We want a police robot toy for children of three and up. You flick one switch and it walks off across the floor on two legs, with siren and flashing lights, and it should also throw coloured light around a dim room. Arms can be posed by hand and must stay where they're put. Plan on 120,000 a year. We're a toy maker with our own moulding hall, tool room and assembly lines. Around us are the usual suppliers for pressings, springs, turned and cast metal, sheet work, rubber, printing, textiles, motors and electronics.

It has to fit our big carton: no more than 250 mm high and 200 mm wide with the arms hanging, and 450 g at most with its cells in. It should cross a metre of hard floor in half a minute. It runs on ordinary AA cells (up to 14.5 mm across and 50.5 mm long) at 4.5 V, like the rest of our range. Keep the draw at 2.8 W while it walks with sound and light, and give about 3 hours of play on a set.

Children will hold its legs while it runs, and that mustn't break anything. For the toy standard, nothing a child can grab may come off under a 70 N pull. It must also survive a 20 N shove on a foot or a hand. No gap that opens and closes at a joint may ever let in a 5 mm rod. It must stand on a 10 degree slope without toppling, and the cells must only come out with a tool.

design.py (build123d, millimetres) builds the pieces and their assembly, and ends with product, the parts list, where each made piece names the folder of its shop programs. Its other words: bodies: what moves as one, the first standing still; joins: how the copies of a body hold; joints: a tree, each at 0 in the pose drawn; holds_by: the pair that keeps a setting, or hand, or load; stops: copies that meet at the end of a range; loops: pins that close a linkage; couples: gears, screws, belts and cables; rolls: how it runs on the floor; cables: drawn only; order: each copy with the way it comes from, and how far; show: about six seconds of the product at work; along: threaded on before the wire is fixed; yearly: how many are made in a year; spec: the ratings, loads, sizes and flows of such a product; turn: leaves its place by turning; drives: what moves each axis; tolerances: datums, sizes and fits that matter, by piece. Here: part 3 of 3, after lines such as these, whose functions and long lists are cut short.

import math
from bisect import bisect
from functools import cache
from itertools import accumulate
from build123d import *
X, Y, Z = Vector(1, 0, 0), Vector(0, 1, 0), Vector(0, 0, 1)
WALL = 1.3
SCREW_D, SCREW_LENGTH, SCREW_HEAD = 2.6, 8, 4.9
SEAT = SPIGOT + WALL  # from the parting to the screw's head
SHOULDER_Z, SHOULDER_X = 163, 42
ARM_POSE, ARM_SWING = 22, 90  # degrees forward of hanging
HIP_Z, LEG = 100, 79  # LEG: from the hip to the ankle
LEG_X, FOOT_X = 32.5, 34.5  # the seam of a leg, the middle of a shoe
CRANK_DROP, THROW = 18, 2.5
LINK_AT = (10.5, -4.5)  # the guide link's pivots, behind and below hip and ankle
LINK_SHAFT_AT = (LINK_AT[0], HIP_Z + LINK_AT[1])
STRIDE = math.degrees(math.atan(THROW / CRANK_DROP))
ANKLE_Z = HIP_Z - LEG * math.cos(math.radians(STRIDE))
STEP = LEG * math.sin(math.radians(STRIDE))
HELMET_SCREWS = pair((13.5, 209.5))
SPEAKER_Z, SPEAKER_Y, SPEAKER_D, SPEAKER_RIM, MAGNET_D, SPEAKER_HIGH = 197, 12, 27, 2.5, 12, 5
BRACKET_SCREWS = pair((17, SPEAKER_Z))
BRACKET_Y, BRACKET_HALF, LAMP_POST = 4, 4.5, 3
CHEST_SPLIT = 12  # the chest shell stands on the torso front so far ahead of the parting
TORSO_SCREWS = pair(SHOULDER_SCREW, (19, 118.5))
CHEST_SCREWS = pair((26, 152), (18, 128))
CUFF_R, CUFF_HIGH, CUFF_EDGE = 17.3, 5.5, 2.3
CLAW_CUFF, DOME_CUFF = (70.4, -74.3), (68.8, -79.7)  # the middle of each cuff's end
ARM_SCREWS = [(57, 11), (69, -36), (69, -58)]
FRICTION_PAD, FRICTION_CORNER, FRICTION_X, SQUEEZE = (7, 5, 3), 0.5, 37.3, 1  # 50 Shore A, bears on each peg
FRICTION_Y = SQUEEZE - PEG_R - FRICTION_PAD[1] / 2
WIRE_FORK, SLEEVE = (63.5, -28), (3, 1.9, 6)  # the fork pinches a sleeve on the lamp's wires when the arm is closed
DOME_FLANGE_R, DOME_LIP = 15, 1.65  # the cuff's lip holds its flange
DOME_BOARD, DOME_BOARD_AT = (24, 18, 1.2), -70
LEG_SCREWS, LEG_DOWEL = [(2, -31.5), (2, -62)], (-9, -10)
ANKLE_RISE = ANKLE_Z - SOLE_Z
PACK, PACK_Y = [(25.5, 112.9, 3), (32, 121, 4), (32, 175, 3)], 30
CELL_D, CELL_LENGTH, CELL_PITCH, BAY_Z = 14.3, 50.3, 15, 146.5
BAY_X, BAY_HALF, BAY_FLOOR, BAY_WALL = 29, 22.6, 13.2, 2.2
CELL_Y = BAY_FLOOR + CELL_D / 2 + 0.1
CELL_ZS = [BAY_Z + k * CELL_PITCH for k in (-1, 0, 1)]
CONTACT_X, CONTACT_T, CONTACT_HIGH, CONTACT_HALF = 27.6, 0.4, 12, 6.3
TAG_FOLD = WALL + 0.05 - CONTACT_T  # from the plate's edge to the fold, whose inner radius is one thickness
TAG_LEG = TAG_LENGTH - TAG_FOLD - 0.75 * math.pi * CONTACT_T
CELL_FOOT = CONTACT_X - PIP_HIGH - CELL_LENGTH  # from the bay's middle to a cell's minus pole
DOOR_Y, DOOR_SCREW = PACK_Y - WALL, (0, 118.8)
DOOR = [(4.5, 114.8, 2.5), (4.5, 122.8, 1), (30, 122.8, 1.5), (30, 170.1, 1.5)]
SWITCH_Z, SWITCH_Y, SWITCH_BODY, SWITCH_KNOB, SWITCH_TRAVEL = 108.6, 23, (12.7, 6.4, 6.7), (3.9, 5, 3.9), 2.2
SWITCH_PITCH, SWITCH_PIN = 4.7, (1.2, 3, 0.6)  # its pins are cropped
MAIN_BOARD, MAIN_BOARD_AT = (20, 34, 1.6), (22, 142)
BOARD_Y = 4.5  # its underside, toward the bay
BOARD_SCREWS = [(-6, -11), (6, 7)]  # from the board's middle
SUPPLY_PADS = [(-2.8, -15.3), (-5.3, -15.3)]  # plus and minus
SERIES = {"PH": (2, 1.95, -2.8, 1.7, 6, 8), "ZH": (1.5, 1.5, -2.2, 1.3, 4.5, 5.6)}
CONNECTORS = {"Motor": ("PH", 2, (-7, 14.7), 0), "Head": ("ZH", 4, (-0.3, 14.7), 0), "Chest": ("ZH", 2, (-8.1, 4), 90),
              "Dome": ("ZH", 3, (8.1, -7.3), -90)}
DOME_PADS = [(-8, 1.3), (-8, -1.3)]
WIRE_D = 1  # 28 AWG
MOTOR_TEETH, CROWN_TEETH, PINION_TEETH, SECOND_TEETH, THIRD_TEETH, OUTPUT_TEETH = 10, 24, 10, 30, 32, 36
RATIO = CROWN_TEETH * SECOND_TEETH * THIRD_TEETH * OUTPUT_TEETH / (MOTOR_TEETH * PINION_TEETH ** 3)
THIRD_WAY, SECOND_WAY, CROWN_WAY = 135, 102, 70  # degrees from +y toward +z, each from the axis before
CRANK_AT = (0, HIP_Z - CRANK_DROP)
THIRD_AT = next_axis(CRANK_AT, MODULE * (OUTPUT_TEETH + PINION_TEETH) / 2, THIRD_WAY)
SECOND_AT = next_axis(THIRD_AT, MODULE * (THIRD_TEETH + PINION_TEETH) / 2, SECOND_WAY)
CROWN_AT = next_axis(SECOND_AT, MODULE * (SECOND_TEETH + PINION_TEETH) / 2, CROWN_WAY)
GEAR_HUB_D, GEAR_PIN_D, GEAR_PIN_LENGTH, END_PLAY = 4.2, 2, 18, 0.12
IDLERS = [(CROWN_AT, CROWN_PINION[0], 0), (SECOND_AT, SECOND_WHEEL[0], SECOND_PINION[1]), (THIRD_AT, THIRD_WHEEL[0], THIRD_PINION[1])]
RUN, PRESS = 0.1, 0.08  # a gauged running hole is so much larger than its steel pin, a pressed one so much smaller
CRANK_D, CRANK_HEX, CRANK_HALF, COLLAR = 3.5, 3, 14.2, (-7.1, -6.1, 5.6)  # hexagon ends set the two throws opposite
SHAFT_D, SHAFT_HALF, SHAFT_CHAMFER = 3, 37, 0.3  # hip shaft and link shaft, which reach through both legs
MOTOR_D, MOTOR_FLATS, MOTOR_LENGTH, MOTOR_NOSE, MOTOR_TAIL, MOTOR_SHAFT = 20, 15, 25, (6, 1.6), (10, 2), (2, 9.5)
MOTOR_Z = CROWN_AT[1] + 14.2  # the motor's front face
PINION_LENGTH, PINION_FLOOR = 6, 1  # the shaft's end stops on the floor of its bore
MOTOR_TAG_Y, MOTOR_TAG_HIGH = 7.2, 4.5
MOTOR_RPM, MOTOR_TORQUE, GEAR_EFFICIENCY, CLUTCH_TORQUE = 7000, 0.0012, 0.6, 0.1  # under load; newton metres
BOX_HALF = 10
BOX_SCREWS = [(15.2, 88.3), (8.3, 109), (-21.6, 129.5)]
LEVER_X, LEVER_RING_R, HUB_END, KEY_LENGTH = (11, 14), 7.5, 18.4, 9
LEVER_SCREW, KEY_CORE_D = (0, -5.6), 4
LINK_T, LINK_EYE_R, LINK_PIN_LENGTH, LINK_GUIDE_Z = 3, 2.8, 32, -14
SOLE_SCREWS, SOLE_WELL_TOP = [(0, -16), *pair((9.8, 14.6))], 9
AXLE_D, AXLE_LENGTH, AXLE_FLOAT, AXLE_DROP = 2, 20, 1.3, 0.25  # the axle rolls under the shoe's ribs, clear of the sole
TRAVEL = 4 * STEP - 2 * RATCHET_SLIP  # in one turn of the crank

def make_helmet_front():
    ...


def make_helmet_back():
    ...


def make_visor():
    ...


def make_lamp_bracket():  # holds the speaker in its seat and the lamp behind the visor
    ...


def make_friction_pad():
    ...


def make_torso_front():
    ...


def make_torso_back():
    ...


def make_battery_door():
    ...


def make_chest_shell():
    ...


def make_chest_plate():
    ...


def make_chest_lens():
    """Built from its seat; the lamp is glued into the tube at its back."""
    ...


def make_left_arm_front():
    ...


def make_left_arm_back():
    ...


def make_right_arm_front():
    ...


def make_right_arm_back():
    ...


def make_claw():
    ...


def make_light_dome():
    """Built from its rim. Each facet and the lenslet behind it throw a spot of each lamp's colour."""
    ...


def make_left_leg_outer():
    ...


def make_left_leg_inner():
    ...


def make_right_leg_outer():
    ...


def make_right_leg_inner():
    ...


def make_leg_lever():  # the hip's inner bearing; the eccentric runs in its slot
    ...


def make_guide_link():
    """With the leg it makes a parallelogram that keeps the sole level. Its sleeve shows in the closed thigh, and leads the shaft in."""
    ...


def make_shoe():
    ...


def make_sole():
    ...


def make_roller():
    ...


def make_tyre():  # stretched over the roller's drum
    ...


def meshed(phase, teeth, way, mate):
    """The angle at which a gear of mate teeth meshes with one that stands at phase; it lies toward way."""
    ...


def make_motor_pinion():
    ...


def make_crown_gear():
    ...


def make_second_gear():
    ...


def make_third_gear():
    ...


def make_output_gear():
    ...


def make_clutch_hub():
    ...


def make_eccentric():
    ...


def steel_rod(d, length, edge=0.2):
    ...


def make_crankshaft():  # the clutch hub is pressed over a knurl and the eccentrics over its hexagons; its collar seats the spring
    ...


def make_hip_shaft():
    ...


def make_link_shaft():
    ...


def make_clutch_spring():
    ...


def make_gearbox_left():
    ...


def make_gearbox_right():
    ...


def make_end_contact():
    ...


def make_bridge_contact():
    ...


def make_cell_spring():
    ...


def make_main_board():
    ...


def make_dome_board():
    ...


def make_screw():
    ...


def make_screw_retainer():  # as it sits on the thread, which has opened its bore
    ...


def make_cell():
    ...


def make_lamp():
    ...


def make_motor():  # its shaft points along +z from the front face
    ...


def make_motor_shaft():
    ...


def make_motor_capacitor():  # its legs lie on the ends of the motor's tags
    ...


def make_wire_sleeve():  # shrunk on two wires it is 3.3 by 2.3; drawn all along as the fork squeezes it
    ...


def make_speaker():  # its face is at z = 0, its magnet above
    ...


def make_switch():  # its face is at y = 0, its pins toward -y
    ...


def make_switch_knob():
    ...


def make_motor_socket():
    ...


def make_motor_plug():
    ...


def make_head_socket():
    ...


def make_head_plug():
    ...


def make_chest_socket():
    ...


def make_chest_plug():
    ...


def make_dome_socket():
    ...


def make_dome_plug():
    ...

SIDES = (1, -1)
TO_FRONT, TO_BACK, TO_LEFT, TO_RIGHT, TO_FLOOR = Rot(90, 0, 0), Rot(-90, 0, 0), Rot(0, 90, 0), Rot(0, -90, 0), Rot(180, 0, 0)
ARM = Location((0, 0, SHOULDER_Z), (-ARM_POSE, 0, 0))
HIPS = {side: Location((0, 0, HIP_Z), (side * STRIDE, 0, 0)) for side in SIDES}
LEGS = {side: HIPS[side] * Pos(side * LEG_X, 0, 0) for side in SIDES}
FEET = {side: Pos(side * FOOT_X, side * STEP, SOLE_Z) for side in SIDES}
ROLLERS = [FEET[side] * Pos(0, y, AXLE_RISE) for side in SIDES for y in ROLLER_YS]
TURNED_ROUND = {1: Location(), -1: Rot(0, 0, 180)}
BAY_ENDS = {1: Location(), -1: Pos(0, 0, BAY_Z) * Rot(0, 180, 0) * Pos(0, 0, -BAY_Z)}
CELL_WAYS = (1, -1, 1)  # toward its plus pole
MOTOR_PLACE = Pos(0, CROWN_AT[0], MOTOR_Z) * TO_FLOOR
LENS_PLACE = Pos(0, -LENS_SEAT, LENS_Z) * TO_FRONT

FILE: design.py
BRACKET_PLACE = Pos(0, BRACKET_Y, SPEAKER_Z) * TO_FRONT
BOARD_PLACE = Pos(MAIN_BOARD_AT[0], BOARD_Y, MAIN_BOARD_AT[1]) * TO_FRONT
SOCKETS = {name: BOARD_PLACE * Location((*at, MAIN_BOARD[2]), (0, 0, turn)) for name, (_, _, at, turn) in CONNECTORS.items()}
DOME_BOARD_PLACE = ARM * Pos(DOME_CUFF[0], 0, DOME_BOARD_AT + DOME_BOARD[2]) * TO_FLOOR
CHEST_LAMP, VISOR_LAMP = LENS_PLACE * Pos(0, 0, -3), BRACKET_PLACE * Pos(0, 0, LAMP_POST - 1)
THIRD_PHASE = meshed(0, OUTPUT_TEETH, THIRD_WAY, PINION_TEETH)
SECOND_PHASE = meshed(THIRD_PHASE, THIRD_TEETH, SECOND_WAY, PINION_TEETH)
CROWN_PHASE = meshed(SECOND_PHASE, SECOND_TEETH, CROWN_WAY, PINION_TEETH)
MOTOR_PHASE = 180 + 180 / MOTOR_TEETH + (CROWN_PHASE - 90) * CROWN_TEETH / MOTOR_TEETH


def contact_place(side, z):
    return BAY_ENDS[side] * Plane((CONTACT_X, BAY_FLOOR, z), x_dir=-Z, z_dir=X).location


if __name__ == "__main__":
    screw, lamp, cell, cell_spring = make_screw(), make_lamp(), make_cell(), make_cell_spring()
    end_contact, bridge_contact = make_end_contact(), make_bridge_contact()
    eccentric, lever, link = make_eccentric(), make_leg_lever(), make_guide_link()
    shoe, sole, roller, tyre, friction_pad = make_shoe(), make_sole(), make_roller(), make_tyre(), make_friction_pad()
    gear_pin, axle, link_pin = steel_rod(GEAR_PIN_D, GEAR_PIN_LENGTH), steel_rod(AXLE_D, AXLE_LENGTH), steel_rod(AXLE_D, LINK_PIN_LENGTH)
    assembly = Compound(children=[
        Location() * make_torso_back(),  # Torso back-1
        Location() * make_torso_front(),  # Torso front-1
        *[Pos(x, SEAT, z) * TO_BACK * screw for x, z in TORSO_SCREWS],  # Torso screw
        Location() * make_chest_shell(),  # Chest shell-1
        Location() * make_chest_plate(),  # Chest plate-1
        *[Pos(x, WALL - CHEST_SPLIT, z) * TO_BACK * screw for x, z in CHEST_SCREWS],  # Chest screw
        LENS_PLACE * make_chest_lens(),  # Chest lens-1
        CHEST_LAMP * lamp,  # Chest lamp-1
        Location() * make_battery_door(),  # Battery door-1
        Pos(DOOR_SCREW[0], PACK_Y, DOOR_SCREW[1]) * TO_BACK * screw,  # Door screw-1
        Pos(DOOR_SCREW[0], DOOR_Y, DOOR_SCREW[1]) * TO_FRONT * make_screw_retainer(),  # Screw retainer-1
        *[contact_place(side, CELL_ZS[0]) * end_contact for side in SIDES],  # End contact

        *[contact_place(side, BAY_Z + CELL_PITCH / 2) * bridge_contact for side in SIDES],  # Bridge contact
        *[Pos(-way * CONTACT_X, CELL_Y, z) * Rot(0, way * 90, 0) * cell_spring for way, z in zip(CELL_WAYS, CELL_ZS)],  # Cell spring
        *[Pos(way * CELL_FOOT, CELL_Y, z) * Rot(0, way * 90, 0) * cell for way, z in zip(CELL_WAYS, CELL_ZS)],  # Cell
        Pos(0, SWITCH_Y, SWITCH_Z) * make_switch(),  # Switch-1
        Pos(-SWITCH_TRAVEL / 2, SWITCH_Y, SWITCH_Z) * make_switch_knob(),  # Switch knob-1
        BOARD_PLACE * make_main_board(),  # Main board-1
        *[BOARD_PLACE * Pos(*at, MAIN_BOARD[2]) * screw for at in BOARD_SCREWS],  # Board screw
        SOCKETS["Motor"] * make_motor_socket(),  # Motor socket-1
        SOCKETS["Motor"] * make_motor_plug(),  # Motor plug-1
        SOCKETS["Head"] * make_head_socket(),  # Head socket-1
        SOCKETS["Head"] * make_head_plug(),  # Head plug-1
        SOCKETS["Chest"] * make_chest_socket(),  # Chest socket-1
        SOCKETS["Chest"] * make_chest_plug(),  # Chest plug-1
        SOCKETS["Dome"] * make_dome_socket(),  # Dome socket-1
        SOCKETS["Dome"] * make_dome_plug(),  # Dome plug-1
        Location() * make_helmet_back(),  # Helmet back-1
        Location() * make_helmet_front(),  # Helmet front-1
        Location() * make_visor(),  # Visor-1
        *[Pos(x, SEAT, z) * TO_BACK * screw for x, z in HELMET_SCREWS],  # Helmet screw
        Pos(0, SPEAKER_Y, SPEAKER_Z) * TO_FRONT * make_speaker(),  # Speaker-1
        BRACKET_PLACE * make_lamp_bracket(),  # Lamp bracket-1
        *[Pos(x, BRACKET_Y - WALL, z) * TO_FRONT * screw for x, z in BRACKET_SCREWS],  # Bracket screw
        VISOR_LAMP * lamp,  # Visor lamp-1
        *[Pos(side * FRICTION_X, FRICTION_Y, SHOULDER_Z) * Rot(0, side * 90, 0) * friction_pad for side in SIDES],  # Friction pad
        ARM * make_left_arm_back(),  # Left arm back-1
        ARM * make_left_arm_front(),  # Left arm front-1
        ARM * Pos(DOME_CUFF[0], 0, DOME_CUFF[1] + DOME_LIP + WALL) * TO_FLOOR * make_light_dome(),  # Light dome-1
        DOME_BOARD_PLACE * make_dome_board(),  # Dome board-1
        ARM * Pos(WIRE_FORK[0], 0, WIRE_FORK[1]) * make_wire_sleeve(),  # Wire sleeve-1
        ARM * make_right_arm_back(),  # Right arm back-1
        ARM * make_right_arm_front(),  # Right arm front-1
        ARM * make_claw(),  # Claw-1
        *[ARM * Pos(side * x, SEAT, z) * TO_BACK * screw for side in SIDES for x, z in ARM_SCREWS],  # Arm screw
        Location() * make_gearbox_left(),  # Gearbox left-1
        Location() * make_gearbox_right(),  # Gearbox right-1
        *[Pos(-SEAT, *at) * TO_RIGHT * screw for at in BOX_SCREWS],  # Gearbox screw
        MOTOR_PLACE * make_motor(),  # Motor-1
        MOTOR_PLACE * make_motor_shaft(),  # Motor shaft-1
        Pos(0, CROWN_AT[0], MOTOR_Z + MOTOR_LENGTH + MOTOR_TAG_HIGH) * make_motor_capacitor(),  # Motor capacitor-1
        Location((0, CROWN_AT[0], MOTOR_Z - MOTOR_SHAFT[1] - PINION_FLOOR), (0, 0, MOTOR_PHASE)) * make_motor_pinion(),  # Motor pinion-1
        Location((0, *CROWN_AT), (CROWN_PHASE, 0, 0)) * make_crown_gear(),  # Crown gear-1
        Location((0, *SECOND_AT), (SECOND_PHASE, 0, 0)) * make_second_gear(),  # Second gear-1
        Location((0, *THIRD_AT), (THIRD_PHASE, 0, 0)) * make_third_gear(),  # Third gear-1
        *[Pos(-GEAR_PIN_LENGTH / 2, *at) * TO_LEFT * gear_pin for at, *_ in IDLERS],  # Gear pin
        Pos(0, *CRANK_AT) * TO_LEFT * make_crankshaft(),  # Crankshaft-1
        Pos(0, *CRANK_AT) * make_output_gear(),  # Output gear-1
        Pos(0, *CRANK_AT) * make_clutch_hub(),  # Clutch hub-1
        Pos(COLLAR[1], *CRANK_AT) * TO_LEFT * make_clutch_spring(),  # Clutch spring-1
        *[Pos(0, *CRANK_AT) * TURNED_ROUND[side] * eccentric for side in SIDES],  # Eccentric
        Pos(-SHAFT_HALF, 0, HIP_Z) * TO_LEFT * make_hip_shaft(),  # Hip shaft-1
        Pos(-SHAFT_HALF, *LINK_SHAFT_AT) * TO_LEFT * make_link_shaft(),  # Link shaft-1
        LEGS[1] * make_left_leg_inner(),  # Left leg inner-1
        LEGS[1] * make_left_leg_outer(),  # Left leg outer-1
        LEGS[-1] * make_right_leg_inner(),  # Right leg inner-1
        LEGS[-1] * make_right_leg_outer(),  # Right leg outer-1
        *[LEGS[side] * Pos(-side * SEAT, *at) * Rot(0, -side * 90, 0) * screw for side in SIDES for at in LEG_SCREWS],  # Leg screw
        *[HIPS[side] * TURNED_ROUND[side] * lever for side in SIDES],  # Leg lever
        *[HIPS[side] * TURNED_ROUND[side] * Pos(HUB_END + KEY_LENGTH + WALL, *LEVER_SCREW) * TO_LEFT * screw for side in SIDES],  # Lever screw
        *[Location((side * FOOT_X, *LINK_SHAFT_AT), (side * STRIDE, 0, 0)) * TURNED_ROUND[side] * link for side in SIDES],  # Guide link
        *[FEET[side] * shoe for side in SIDES],  # Shoe
        *[FEET[side] * sole for side in SIDES],  # Sole
        *[FEET[side] * Pos(*at, SOLE_WELL_TOP - SEAT) * TO_FLOOR * screw for side in SIDES for at in SOLE_SCREWS],  # Sole screw
        *[FEET[side] * Pos(-LINK_PIN_LENGTH / 2, LINK_AT[0], ANKLE_RISE + LINK_AT[1]) * TO_LEFT * link_pin for side in SIDES],  # Link pin
        *[place * roller for place in ROLLERS],  # Roller
        *[place * tyre for place in ROLLERS],  # Tyre
        *[place * Pos(-AXLE_LENGTH / 2, 0, 0) * TO_LEFT * axle for place in ROLLERS],  # Roller axle
    ])


# ---------------------------------------------------------------- Product

NAVY, GLOSS_NAVY, RED = "#1f3d66 plastic", "#15305c plastic", "#d0202a clear"
NAMES = {1: "left", -1: "right"}
ARM_FRONT, ARM_DOWN = ((ARM * Pos(way)).position - ARM.position for way in (-Y, -Z))
PULL, PUSH = 70, 20  # newtons
CONNECTOR_AMPS = {"PH": 2, "ZH": 1}
ROLLER_NAMES = [f"{NAMES[side]} {end}" for side in SIDES for end in ("front", "rear")]


def made(material, finish, *names, **more):
    return {name: {"folder": name.lower().replace(" ", "_"), "material": material, "finish": finish, **more} for name in names}


def copies(name, first, last):
    return [f"{name}-{k}" for k in range(first, last + 1)]


def put(what, way=None, travel=30):
    step = {"put": [what] if isinstance(what, str) else what}
    return {**step, "from": way, "travel": travel} if way else step


def hinge(name, on, moves, at, axis=X, **more):
    return {"name": name, "type": "hinge", "on": on, "moves": moves, "at": at, "axis": axis, **more}


def on(place, *at):
    return (place * Pos(*at)).position


def board_pad(k):
    return on(BOARD_PLACE, *SUPPLY_PADS[k], MAIN_BOARD[2])


def from_plug(name, pin):
    """Where a lead leaves its plug."""
    pitch, *_, top = SERIES[CONNECTORS[name][0]]
    return [on(SOCKETS[name], (pin - 1) * pitch, 0, top + rise) for rise in (0, 1)]


def lead(colour, points, in_arm=()):
    """A wire through points of the torso, and then of the left arm."""
    way = [("torso", Vector(p)) for p in points] + [("left arm", Vector(p)) for p in in_arm]
    ends = [(way[max(k - 1, 0)][1], way[min(k + 1, len(way) - 1)][1]) for k in range(len(way))]
    return {"d": WIRE_D, "finish": f"{colour} plastic",
            "through": [[body, p, (b - a).normalized()] for (body, p), (a, b) in zip(way, ends)]}


def leg_group(side, k):
    name, leg, out = NAMES[side], NAMES[side].capitalize() + " leg", X * side
    rollers = [{"group": f"roller {n}", "steps": [put(f"Roller-{n}"), put(f"Tyre-{n}", -X, 15), put(f"Roller axle-{n}", X, 25)]}
               for n in (2 * k - 1, 2 * k)]
    foot = [put(f"Sole-{k}"), *rollers, put(f"@roller {2 * k - 1}", Z), put(f"@roller {2 * k}", Z), put(f"Shoe-{k}", Z),
            put(copies("Sole screw", 3 * k - 2, 3 * k), -Z),
            put(f"Guide link-{k}", Z), put(f"Link pin-{k}", out, 45)]
    return {"group": f"{name} leg", "steps": [put(f"{leg} inner-1"), put(f"Leg lever-{k}", -out), put(f"Lever screw-{k}", out),
                                              {"group": f"{name} foot", "steps": foot},
                                              put(f"@{name} foot", out, 40), put(f"{leg} outer-1", out, 40),
                                              put(copies("Leg screw", 2 * k - 1, 2 * k), -out)]}


def arm_group(side, k, hand):
    arm = NAMES[side].capitalize() + " arm"
    return {"group": f"{NAMES[side]} arm", "steps": [put(f"{arm} back-1"), put(hand, ARM_FRONT), put(f"{arm} front-1", ARM_FRONT),
                                                     put(copies("Arm screw", 3 * k - 2, 3 * k), -ARM_FRONT)]}


def leg_joints(side):
    name, link_at = NAMES[side], (side * FOOT_X, *LINK_SHAFT_AT)
    return [hinge(f"{name} hip", "torso", f"{name} leg", (side * LEVER_X[1], 0, HIP_Z)),
            hinge(f"{name} link", "torso", f"{name} link", link_at),
            hinge(f"{name} ankle", f"{name} leg", f"{name} foot", (side * FOOT_X, side * STEP, ANKLE_Z))]


def roller_joints(name, place):
    return [{"name": f"{name} ratchet", "type": "slide", "on": f"{name.split()[0]} foot", "moves": f"{name} axle", "at": place.position,
             "axis": -Y, "range": [0, AXLE_FLOAT]},
            hinge(f"{name} roller", f"{name} axle", f"{name} roller", place.position)]


def to_dome(k):
    y, (x, z) = (0.55 - 1.1 * k) * WIRE_D, WIRE_FORK
    return [on(ARM, *p) for p in ((37, y, 0), (46, y, 0), (55, y, -3), (62, y, -13), (x, y, z + 4.5), (x, y, z - 4), (61.5, y, -40),
                                  (60, y, -58))] + [on(DOME_BOARD_PLACE, *DOME_PADS[1 - k], 0)]


def chest_loop(k):
    way = [(13.5, -6.5, 150), (9, -6.5, 157), (-8, -5, 157.5), (-20, -5, 154), (-28, -5, 144), (-24, -6, 136), (-17, -7, 142),
           (-13, -8, 153), (-6, -12, 156), (-1, -19, 155)]
    return [(x, y - 1.1 * k, z) for x, y, z in way] + [(1.25 - 2.5 * k, -22.5, 149)]


MOTOR_TAGS = [(1, CROWN_AT[0] + side * MOTOR_TAG_Y, MOTOR_Z + MOTOR_LENGTH + 3.3) for side in SIDES]
SWITCH_PIN_Y, SWITCH_PIN_Z = SWITCH_Y - SWITCH_BODY[1] - SWITCH_PIN[1] + 0.8, SWITCH_Z + SWITCH_PIN[2] / 2
TAG_X, TAG_Y = CONTACT_X - CONTACT_T - TAG_LEG + 0.4, BAY_FLOOR - TAG_FOLD - 2 * CONTACT_T

product = {
    "name": "Battery walking police robot toy",
    "yearly": 120000,
    "pieces": {
        **made("ABS", NAVY, "Torso back", "Torso front", "Battery door", "Helmet back", "Helmet front", "Left arm back", "Left arm front",
               "Right arm back", "Right arm front",
               "Left leg inner", "Left leg outer", "Right leg inner", "Right leg outer", "Shoe", "Sole", "Guide link", "Lamp bracket"),
        **made("ABS", GLOSS_NAVY, "Chest plate"),
        **made("ABS", "#c9cbd1 plastic", "Chest shell"),
        **made("PA6", "#e6e2d6 plastic", "Gearbox left", "Gearbox right"),
        **made("PC", RED, "Visor", "Chest lens", "Claw"),
        **made("PC", "clear", "Light dome"),
        **made("acetal (POM)", "white plastic", "Motor pinion", "Crown gear", "Second gear", "Third gear", "Output gear", "Clutch hub",
               "Eccentric"),
        **made("PA6-GF30", "black plastic", "Leg lever"),
        **made("PP", "white plastic", "Roller"),
        **made("TPE", "black rubber", "Tyre"),
        **made("rubber", "black rubber", "Friction pad"),
        **made("cold-heading steel C10C", "nickel", "Crankshaft"),
        **made("steel DC01", "nickel", "End contact", "Bridge contact", set=True),  # rigid plates: the coil springs give the pressure
        **made("spring steel", "nickel", "Hip shaft", "Link shaft", "Cell spring"),
        **made("spring steel", "steel", "Clutch spring"),
        **made("FR4", "green", "Main board", "Dome board"),
        **{f"{name} screw": {"bought": f"TAPPING {SCREW_D}x{SCREW_LENGTH}"}
           for name in ("Torso", "Chest", "Door", "Board", "Helmet", "Bracket", "Arm", "Gearbox", "Leg", "Lever", "Sole")},
        "Gear pin": {"bought": f"ISO2338 {GEAR_PIN_D}x{GEAR_PIN_LENGTH}"},
        "Roller axle": {"bought": f"ISO2338 {AXLE_D}x{AXLE_LENGTH}"},
        "Link pin": {"bought": f"hardened dowel pin ISO 8734 {AXLE_D}x{LINK_PIN_LENGTH}", "finish": "steel",
                     "material": "bearing steel 100Cr6", "grams": 0.8},
        "Screw retainer": {"bought": "nylon retaining washer for 2.6 screws", "finish": "white plastic", "material": "PA6", "grams": 0.01},
        "Cell": {"bought": "CELL AA", "grams": 23},
        "Chest lamp": {"bought": "LED 5", "finish": RED},
        "Visor lamp": {"bought": "LED 5", "finish": RED},
        "Motor": {"bought": "brushed DC motor 130 with knurled shaft, 4.5 V 0.9 W 7000 rpm", "finish": "zinc steel", "material": "steel",
                  "grams": 16},
        "Motor shaft": {"bought": "brushed DC motor 130 with knurled shaft, 4.5 V 0.9 W 7000 rpm", "finish": "steel", "material": "steel",
                        "grams": 1},
        "Motor capacitor": {"bought": "ceramic disc suppression capacitor 100 nF 50 V", "finish": "#c8782a plastic", "material": "ceramic",
                            "grams": 0.2},
        "Wire sleeve": {"bought": "adhesive-lined heat-shrink sleeve 3 mm", "finish": "black rubber", "material": "rubber", "grams": 0.02},
        "Speaker": {"bought": "speaker 27 mm 32 ohm 0.5 W", "finish": "zinc steel", "material": "steel", "grams": 5},
        "Switch": {"bought": "slide switch SS12D10, 3 A 125 V", "finish": "zinc steel", "material": "steel", "grams": 1.2},
        "Switch knob": {"bought": "slide switch SS12D10, 3 A 125 V", "finish": "black plastic", "material": "PA6", "grams": 0.2},
        **{f"{name} {part}": {"bought": f"connector JST {series}, {ways}-way socket and plug, {CONNECTOR_AMPS[series]} A",
                              "finish": "white plastic", "material": "PA6", "grams": 0.1}
           for name, (series, ways, *_) in CONNECTORS.items() for part in ("socket", "plug")},
    },
    "bodies": {
        "torso": ["Torso back-1"],
        "switch knob": ["Switch knob-1"],
        "rotor": ["Motor shaft-1", "Motor pinion-1"],
        "crown gear": ["Crown gear-1"],
        "second gear": ["Second gear-1"],
        "third gear": ["Third gear-1"],
        "crank": ["Crankshaft-1", "Output gear-1", "Clutch hub-1", "Clutch spring-1", "Eccentric-1", "Eccentric-2"],
        "left arm": ["Left arm back-1", "Left arm front-1", "Light dome-1", "Dome board-1", "Wire sleeve-1", *copies("Arm screw", 1, 3)],
        "right arm": ["Right arm back-1", "Right arm front-1", "Claw-1", *copies("Arm screw", 4, 6)],
        "left leg": ["Left leg inner-1", "Left leg outer-1", "Leg lever-1", "Lever screw-1", *copies("Leg screw", 1, 2)],
        "right leg": ["Right leg inner-1", "Right leg outer-1", "Leg lever-2", "Lever screw-2", *copies("Leg screw", 3, 4)],
        "left link": ["Guide link-1"],
        "right link": ["Guide link-2"],
        "left foot": ["Shoe-1", "Sole-1", "Link pin-1", *copies("Sole screw", 1, 3)],
        "right foot": ["Shoe-2", "Sole-2", "Link pin-2", *copies("Sole screw", 4, 6)],
        **{f"{name} axle": [f"Roller axle-{k}"] for k, name in enumerate(ROLLER_NAMES, 1)},
        **{f"{name} roller": [f"Roller-{k}", f"Tyre-{k}"] for k, name in enumerate(ROLLER_NAMES, 1)},
    },
    "joins": [
        ["Motor pinion-1", "Motor shaft-1", "press"],
        *[[name, "Crankshaft-1", "press"] for name in ("Clutch hub-1", "Eccentric-1", "Eccentric-2")],
        *[[f"Tyre-{k}", f"Roller-{k}", "press"] for k in range(1, 5)],  # stretched on
        ["Motor capacitor-1", "Motor-1", "solder"],
        ["Cell spring-1", "Bridge contact-2", "solder"],
        ["Cell spring-2", "Bridge contact-1", "solder"],
        ["Cell spring-3", "End contact-2", "solder"],
        ["Visor-1", "Helmet front-1", "glue"],
        ["Chest lens-1", "Chest shell-1", "glue"],
        ["Chest lamp-1", "Chest lens-1", "glue"],
        ["Visor lamp-1", "Lamp bracket-1", "glue"],
        ["Speaker-1", "Helmet back-1", "glue"],
        *[[f"{name} shaft-1", f"Gearbox {half}-1", "press"] for name in ("Hip", "Link") for half in NAMES.values()],
        *[[f"{name} contact-{k}", "Torso back-1", "stake"] for name in ("End", "Bridge") for k in (1, 2)],  # tags folded over
        *[[f"{name} socket-1", "Main board-1", "solder"] for name in CONNECTORS],
        ["Wire sleeve-1", "Left arm back-1", "clamp"],
    ],
    # Gauged holes: those that grip the two cross shafts keep half of their interference, and no gear's bore is under size
    "tolerances": {
        **{f"Gearbox {NAMES[side]}": {"features": [{"at": (side * (BOX_HALF - 1), *at), "size": [-PRESS / 2, PRESS / 2]}
                                                   for at in ((0, HIP_Z), LINK_SHAFT_AT)]} for side in SIDES},
        **{f"{name} gear": {"features": [{"at": ((x0 + x1) / 2, 0, 0), "size": [0, 0.08]}]}
           for name, (_, x0, x1) in zip(("Crown", "Second", "Third"), IDLERS)},
    },
    "joints": [
        hinge("crank", "torso", "crank", (0, *CRANK_AT)),
        hinge("third gear", "torso", "third gear", (0, *THIRD_AT)),
        hinge("second gear", "torso", "second gear", (0, *SECOND_AT)),
        hinge("crown gear", "torso", "crown gear", (0, *CROWN_AT)),
        hinge("motor", "torso", "rotor", MOTOR_PLACE.position, Z),
        # Hips, links and ankles swing 8 degrees each way; the loops set that, so they list no range
        *[joint for side in SIDES for joint in leg_joints(side)],
        *[joint for name, place in zip(ROLLER_NAMES, ROLLERS) for joint in roller_joints(name, place)],
        *[hinge(f"{NAMES[side]} shoulder", "torso", f"{NAMES[side]} arm", (side * SHOULDER_X, 0, SHOULDER_Z), -X,
                range=[-ARM_POSE, ARM_SWING - ARM_POSE],
                holds_by=[f"Friction pad-{k}", f"{NAMES[side].capitalize()} arm front-1"]) for k, side in enumerate(SIDES, 1)],
        {"name": "switch", "type": "slide", "on": "torso", "moves": "switch knob", "at": (0, SWITCH_Y, SWITCH_Z), "axis": X,
         "range": [0, SWITCH_TRAVEL], "holds_by": ["Switch knob-1", "Switch-1"]},
    ],
    "stops": [{"joint": f"{name} shoulder", "at": at, "between": [f"{name.capitalize()} arm {half}-1", f"Torso {half}-1"]}
              for name in NAMES.values() for at, half in ((-ARM_POSE, "front"), (ARM_SWING - ARM_POSE, "back"))],
    "loops": [
        *[{"between": [f"{NAMES[side]} leg", "crank"], "type": "slot", "at": (side * sum(LEVER_X) / 2, side * THROW, CRANK_AT[1]),
           "axis": X, "along": Vector(0, side * THROW, -CRANK_DROP).normalized()} for side in SIDES],
        *[{"between": [f"{NAMES[side]} link", f"{NAMES[side]} foot"], "at": (side * FOOT_X, side * STEP + LINK_AT[0], ANKLE_Z + LINK_AT[1]),
           "axis": X} for side in SIDES],
    ],
    "couples": [
        {"follows": "third gear", "drive": "crank", "ratio": -OUTPUT_TEETH / PINION_TEETH, "between": ["Third gear-1", "Output gear-1"]},
        {"follows": "second gear", "drive": "third gear", "ratio": -THIRD_TEETH / PINION_TEETH,
         "between": ["Second gear-1", "Third gear-1"]},
        {"follows": "crown gear", "drive": "second gear", "ratio": -SECOND_TEETH / PINION_TEETH,
         "between": ["Crown gear-1", "Second gear-1"]},
        {"follows": "motor", "drive": "crown gear", "ratio": CROWN_TEETH / MOTOR_TEETH, "between": ["Motor pinion-1", "Crown gear-1"]},
    ],
    # Rated: the motor through the gears. Peak: the clutch lets go under 23 N of its spring, at 0.08 to 0.12 greased and 0.17 dry
    "drives": [{"joint": "crank", "by": ["Motor-1", "Motor shaft-1"], "rated": round(MOTOR_TORQUE * RATIO * GEAR_EFFICIENCY, 3),
                "peak": CLUTCH_TORQUE, "speed": round(MOTOR_RPM * 6 / RATIO)}],
    "rolls": {"along": -Y, "wheels": [[f"{name} roller", f"Tyre-{k}"] for k, name in enumerate(ROLLER_NAMES, 1)]},
    # One rail: 4.5 V from three AA cells. The motor takes 0.5 A at its rated load, 0.65 A while held legs slip the clutch and 1.5 A as
    # it starts; speaker and lamps add 0.12 A. The slide switch (3 A) in the plus lead cuts every load, Q4 blocks reversed cells, and
    # the resettable fuse F1 holds 1.1 A and opens at 2.2 A.
    # Main board: Q1 drives the motor through J3 (D1 and its capacitor quench it), Q2 the dome board through J2, and Q3 the speaker
    # through J4; U1 lights the visor lamp through J4 and the chest lamp through J5.
    "cables": [
        lead("red", [(TAG_X, TAG_Y, CELL_ZS[0]), (20, 9.6, 126.5), (13.5, 12, 120), (11.5, 14.4, 113),
                     (8.5, SWITCH_PIN_Y, SWITCH_PIN_Z + 0.4), (SWITCH_PITCH, SWITCH_PIN_Y, SWITCH_PIN_Z)]),
        lead("red", [(0, SWITCH_PIN_Y, SWITCH_PIN_Z), (4.5, SWITCH_PIN_Y + 1, SWITCH_PIN_Z + 0.9), (9.5, 15.6, 110.5), (13, 12.5, 115.5),
                     (13, 3, 120), (15, -2, 124), (18.5, -0.5, 126.3), board_pad(0)]),
        lead("black", [(-TAG_X, TAG_Y, CELL_ZS[2]), (-19, 9, 157), (-12, 8.4, 153), (6, 8.4, 153), (13.5, 8.4, 150), (13.5, 8.4, 141),
                       (20.5, 8.4, 133), (20, 8, 126), (16, 5, 123.6), (14.5, 0.5, 124), (16, 0, 126), board_pad(1)]),
        lead("red", [*from_plug("Motor", 1), (12, -8, 156), (6.5, -4.5, 154.5), MOTOR_TAGS[0]]),
        lead("blue", [*from_plug("Motor", 2), (14, -9.3, 155), (9, -9.8, 154), (5, -12.5, 153), MOTOR_TAGS[1]]),
        lead("yellow", [*from_plug("Head", 1), (19, -6, 158.5), (11, -2, 161), (3.5, 2.3, 170), (3, 2.3, 179),
                        (2.5, SPEAKER_Y - SPEAKER_RIM - 0.7, SPEAKER_Z - 10.5)]),
        lead("yellow", [*from_plug("Head", 2), (20, -7, 158.5), (10, -3.5, 160.5), (-2, 2.3, 170), (-2.8, 2.3, 179),
                        (-2.5, SPEAKER_Y - SPEAKER_RIM - 0.7, SPEAKER_Z - 10.5)]),
        lead("orange", [*from_plug("Head", 3), (21, -8, 158.5), (12, -6, 161.5), (3, -2, 170), (1.25, -1, 180), (1.25, 5, 189),
                        on(VISOR_LAMP, 1.25, -0.25, -3.6)]),
        lead("white", [*from_plug("Head", 4), (22, -9, 158.5), (11, -7.5, 160.5), (-1, -2, 170), (-1.25, -1, 180), (-1.25, 5, 189),
                       on(VISOR_LAMP, -1.25, -0.25, -3.6)]),
        # The chest lamp's leads lie in a loop, so that the torso front can stand beside the back while they are plugged in
        lead("orange", [*from_plug("Chest", 1), *chest_loop(0), on(CHEST_LAMP, 1.25, 0.25, -3.6)]),
        lead("white", [*from_plug("Chest", 2), *chest_loop(1), on(CHEST_LAMP, -1.25, 0.25, -3.6)]),
        lead("white", [*from_plug("Dome", 1), (31, -5.5, 139), (31.5, -4, 151), (29.5, 0.5, 160.5), (31.5, 0.8, 162.5)], to_dome(0)),
        lead("green", [*from_plug("Dome", 3), (30, -7, 136), (30.3, -5.5, 151), (29, -1.5, 160), (31.5, -0.8, 162.8)], to_dome(1)),
    ],
    "order": [
        put("Torso back-1"),
        {"group": "contact 1", "steps": [put("Bridge contact-2"), put("Cell spring-1", X, 10)]},
        {"group": "contact 2", "steps": [put("Bridge contact-1"), put("Cell spring-2", -X, 10)]},
        {"group": "contact 3", "steps": [put("End contact-2"), put("Cell spring-3", X, 10)]},
        *[put(name, Y) for name in ("@contact 1", "@contact 2", "@contact 3", "End contact-1")],
        put(["Switch-1", "Switch knob-1"], -Y, 40),
        {"group": "board", "steps": [put("Main board-1"), put([f"{name} socket-1" for name in CONNECTORS], -Y, 10)]},
        put("@board", -Y), put(copies("Board screw", 1, 2), -Y),
        {"group": "walker", "steps": [
            put("Gearbox left-1"), put(copies("Gear pin", 1, 3), -X),
            {"group": "crank", "steps": [put("Crankshaft-1"), put("Clutch spring-1", X), put("Output gear-1", X), put("Clutch hub-1", X)]},
            put("@crank", -X),
            {"group": "motor", "steps": [put(["Motor-1", "Motor shaft-1"]), put("Motor pinion-1", -Z, 10),
                                         put("Motor capacitor-1", Z, 10)]}, put("@motor", -X),
            put("Third gear-1", -X), put("Crown gear-1", -X), put("Second gear-1", -X), put("Gearbox right-1", -X),
            put(copies("Gearbox screw", 1, 3), -X),
            put("Eccentric-1", X), put("Eccentric-2", -X), put("Hip shaft-1", X, 60), put("Link shaft-1", X, 60),
            leg_group(1, 1), put("@left leg", X, 40), leg_group(-1, 2), put("@right leg", -X, 40)]},
        put("@walker", -Y, 70),
        {"group": "head", "steps": [
            put("Helmet back-1"), put("Speaker-1", -Y), put("Lamp bracket-1", -Y), put(copies("Bracket screw", 1, 2), -Y),
            put("Visor lamp-1", -Y),
            {"group": "face", "steps": [put("Helmet front-1"), put("Visor-1", Y)]}, put("@face", -Y),
            put(copies("Helmet screw", 1, 2), Y)]},
        put("@head", -Y, 40),
        arm_group(1, 1, ["Light dome-1", "Dome board-1", "Wire sleeve-1"]), put("@left arm", -Y, 40),
        arm_group(-1, 2, "Claw-1"), put("@right arm", -Y, 40),
        put([f"{name} plug-1" for name in CONNECTORS], -Y, 15),
        {"group": "front", "steps": [
            put("Torso front-1"), {"group": "chest", "steps": [put("Chest shell-1"), put("Chest lens-1", Y), put("Chest lamp-1", Y)]},
            put("@chest", -Y), put("Chest plate-1", -Y), put(copies("Chest screw", 1, 4), Y), put(copies("Friction pad", 1, 2), Y)]},
        put("@front", -Y, 50), put(copies("Torso screw", 1, 4), Y, 40), put(copies("Cell", 1, 3), Y), put("Screw retainer-1", Y),
        {"put": ["Battery door-1"], "turn": {"at": (0, DOOR_Y, DOOR[-1][1]), "axis": X, "angle": 12}, "path": [(0, 0.8, -3.5), (0, 20, 0)]},
        put("Door screw-1", Y),
    ],
    "show": [
        {"move": {"switch": SWITCH_TRAVEL}, "seconds": 0.3},
        {"light": True, "seconds": 0.3},
        {"move": {"crank": 1080, "roll": round(3 * TRAVEL)}, "seconds": 2.4, "steady": True},
        {"move": {"left shoulder": 45, "right shoulder": 65}, "seconds": 1},  # by hand
        {"move": {"crank": 1800, "roll": round(5 * TRAVEL)}, "seconds": 1.6, "steady": True},
        {"move": {"left shoulder": 0, "right shoulder": 0}, "seconds": 0.8},  # by hand
    ],
    "spec": {"grams": 340, "size": [179, None, 221], "volts": 4.5, "watts": 2.8, "run_hours": 3, "use": "toy",
             "loads": [*[{"on": name, "newtons": PULL, "way": ARM_DOWN} for name in ("Claw-1", "Light dome-1")],
                       {"on": "Helmet front-1", "newtons": PULL, "way": Z},
                       {"on": "Left leg outer-1", "newtons": PULL, "way": -Z},
                       {"on": "Shoe-2", "newtons": PUSH, "way": Y},
                       {"on": "Left arm front-1", "newtons": PUSH, "way": -ARM_FRONT,
                        "at": on(ARM, DOME_CUFF[0], -CUFF_R, DOME_CUFF[1] + CUFF_HIGH / 2)}]},
}
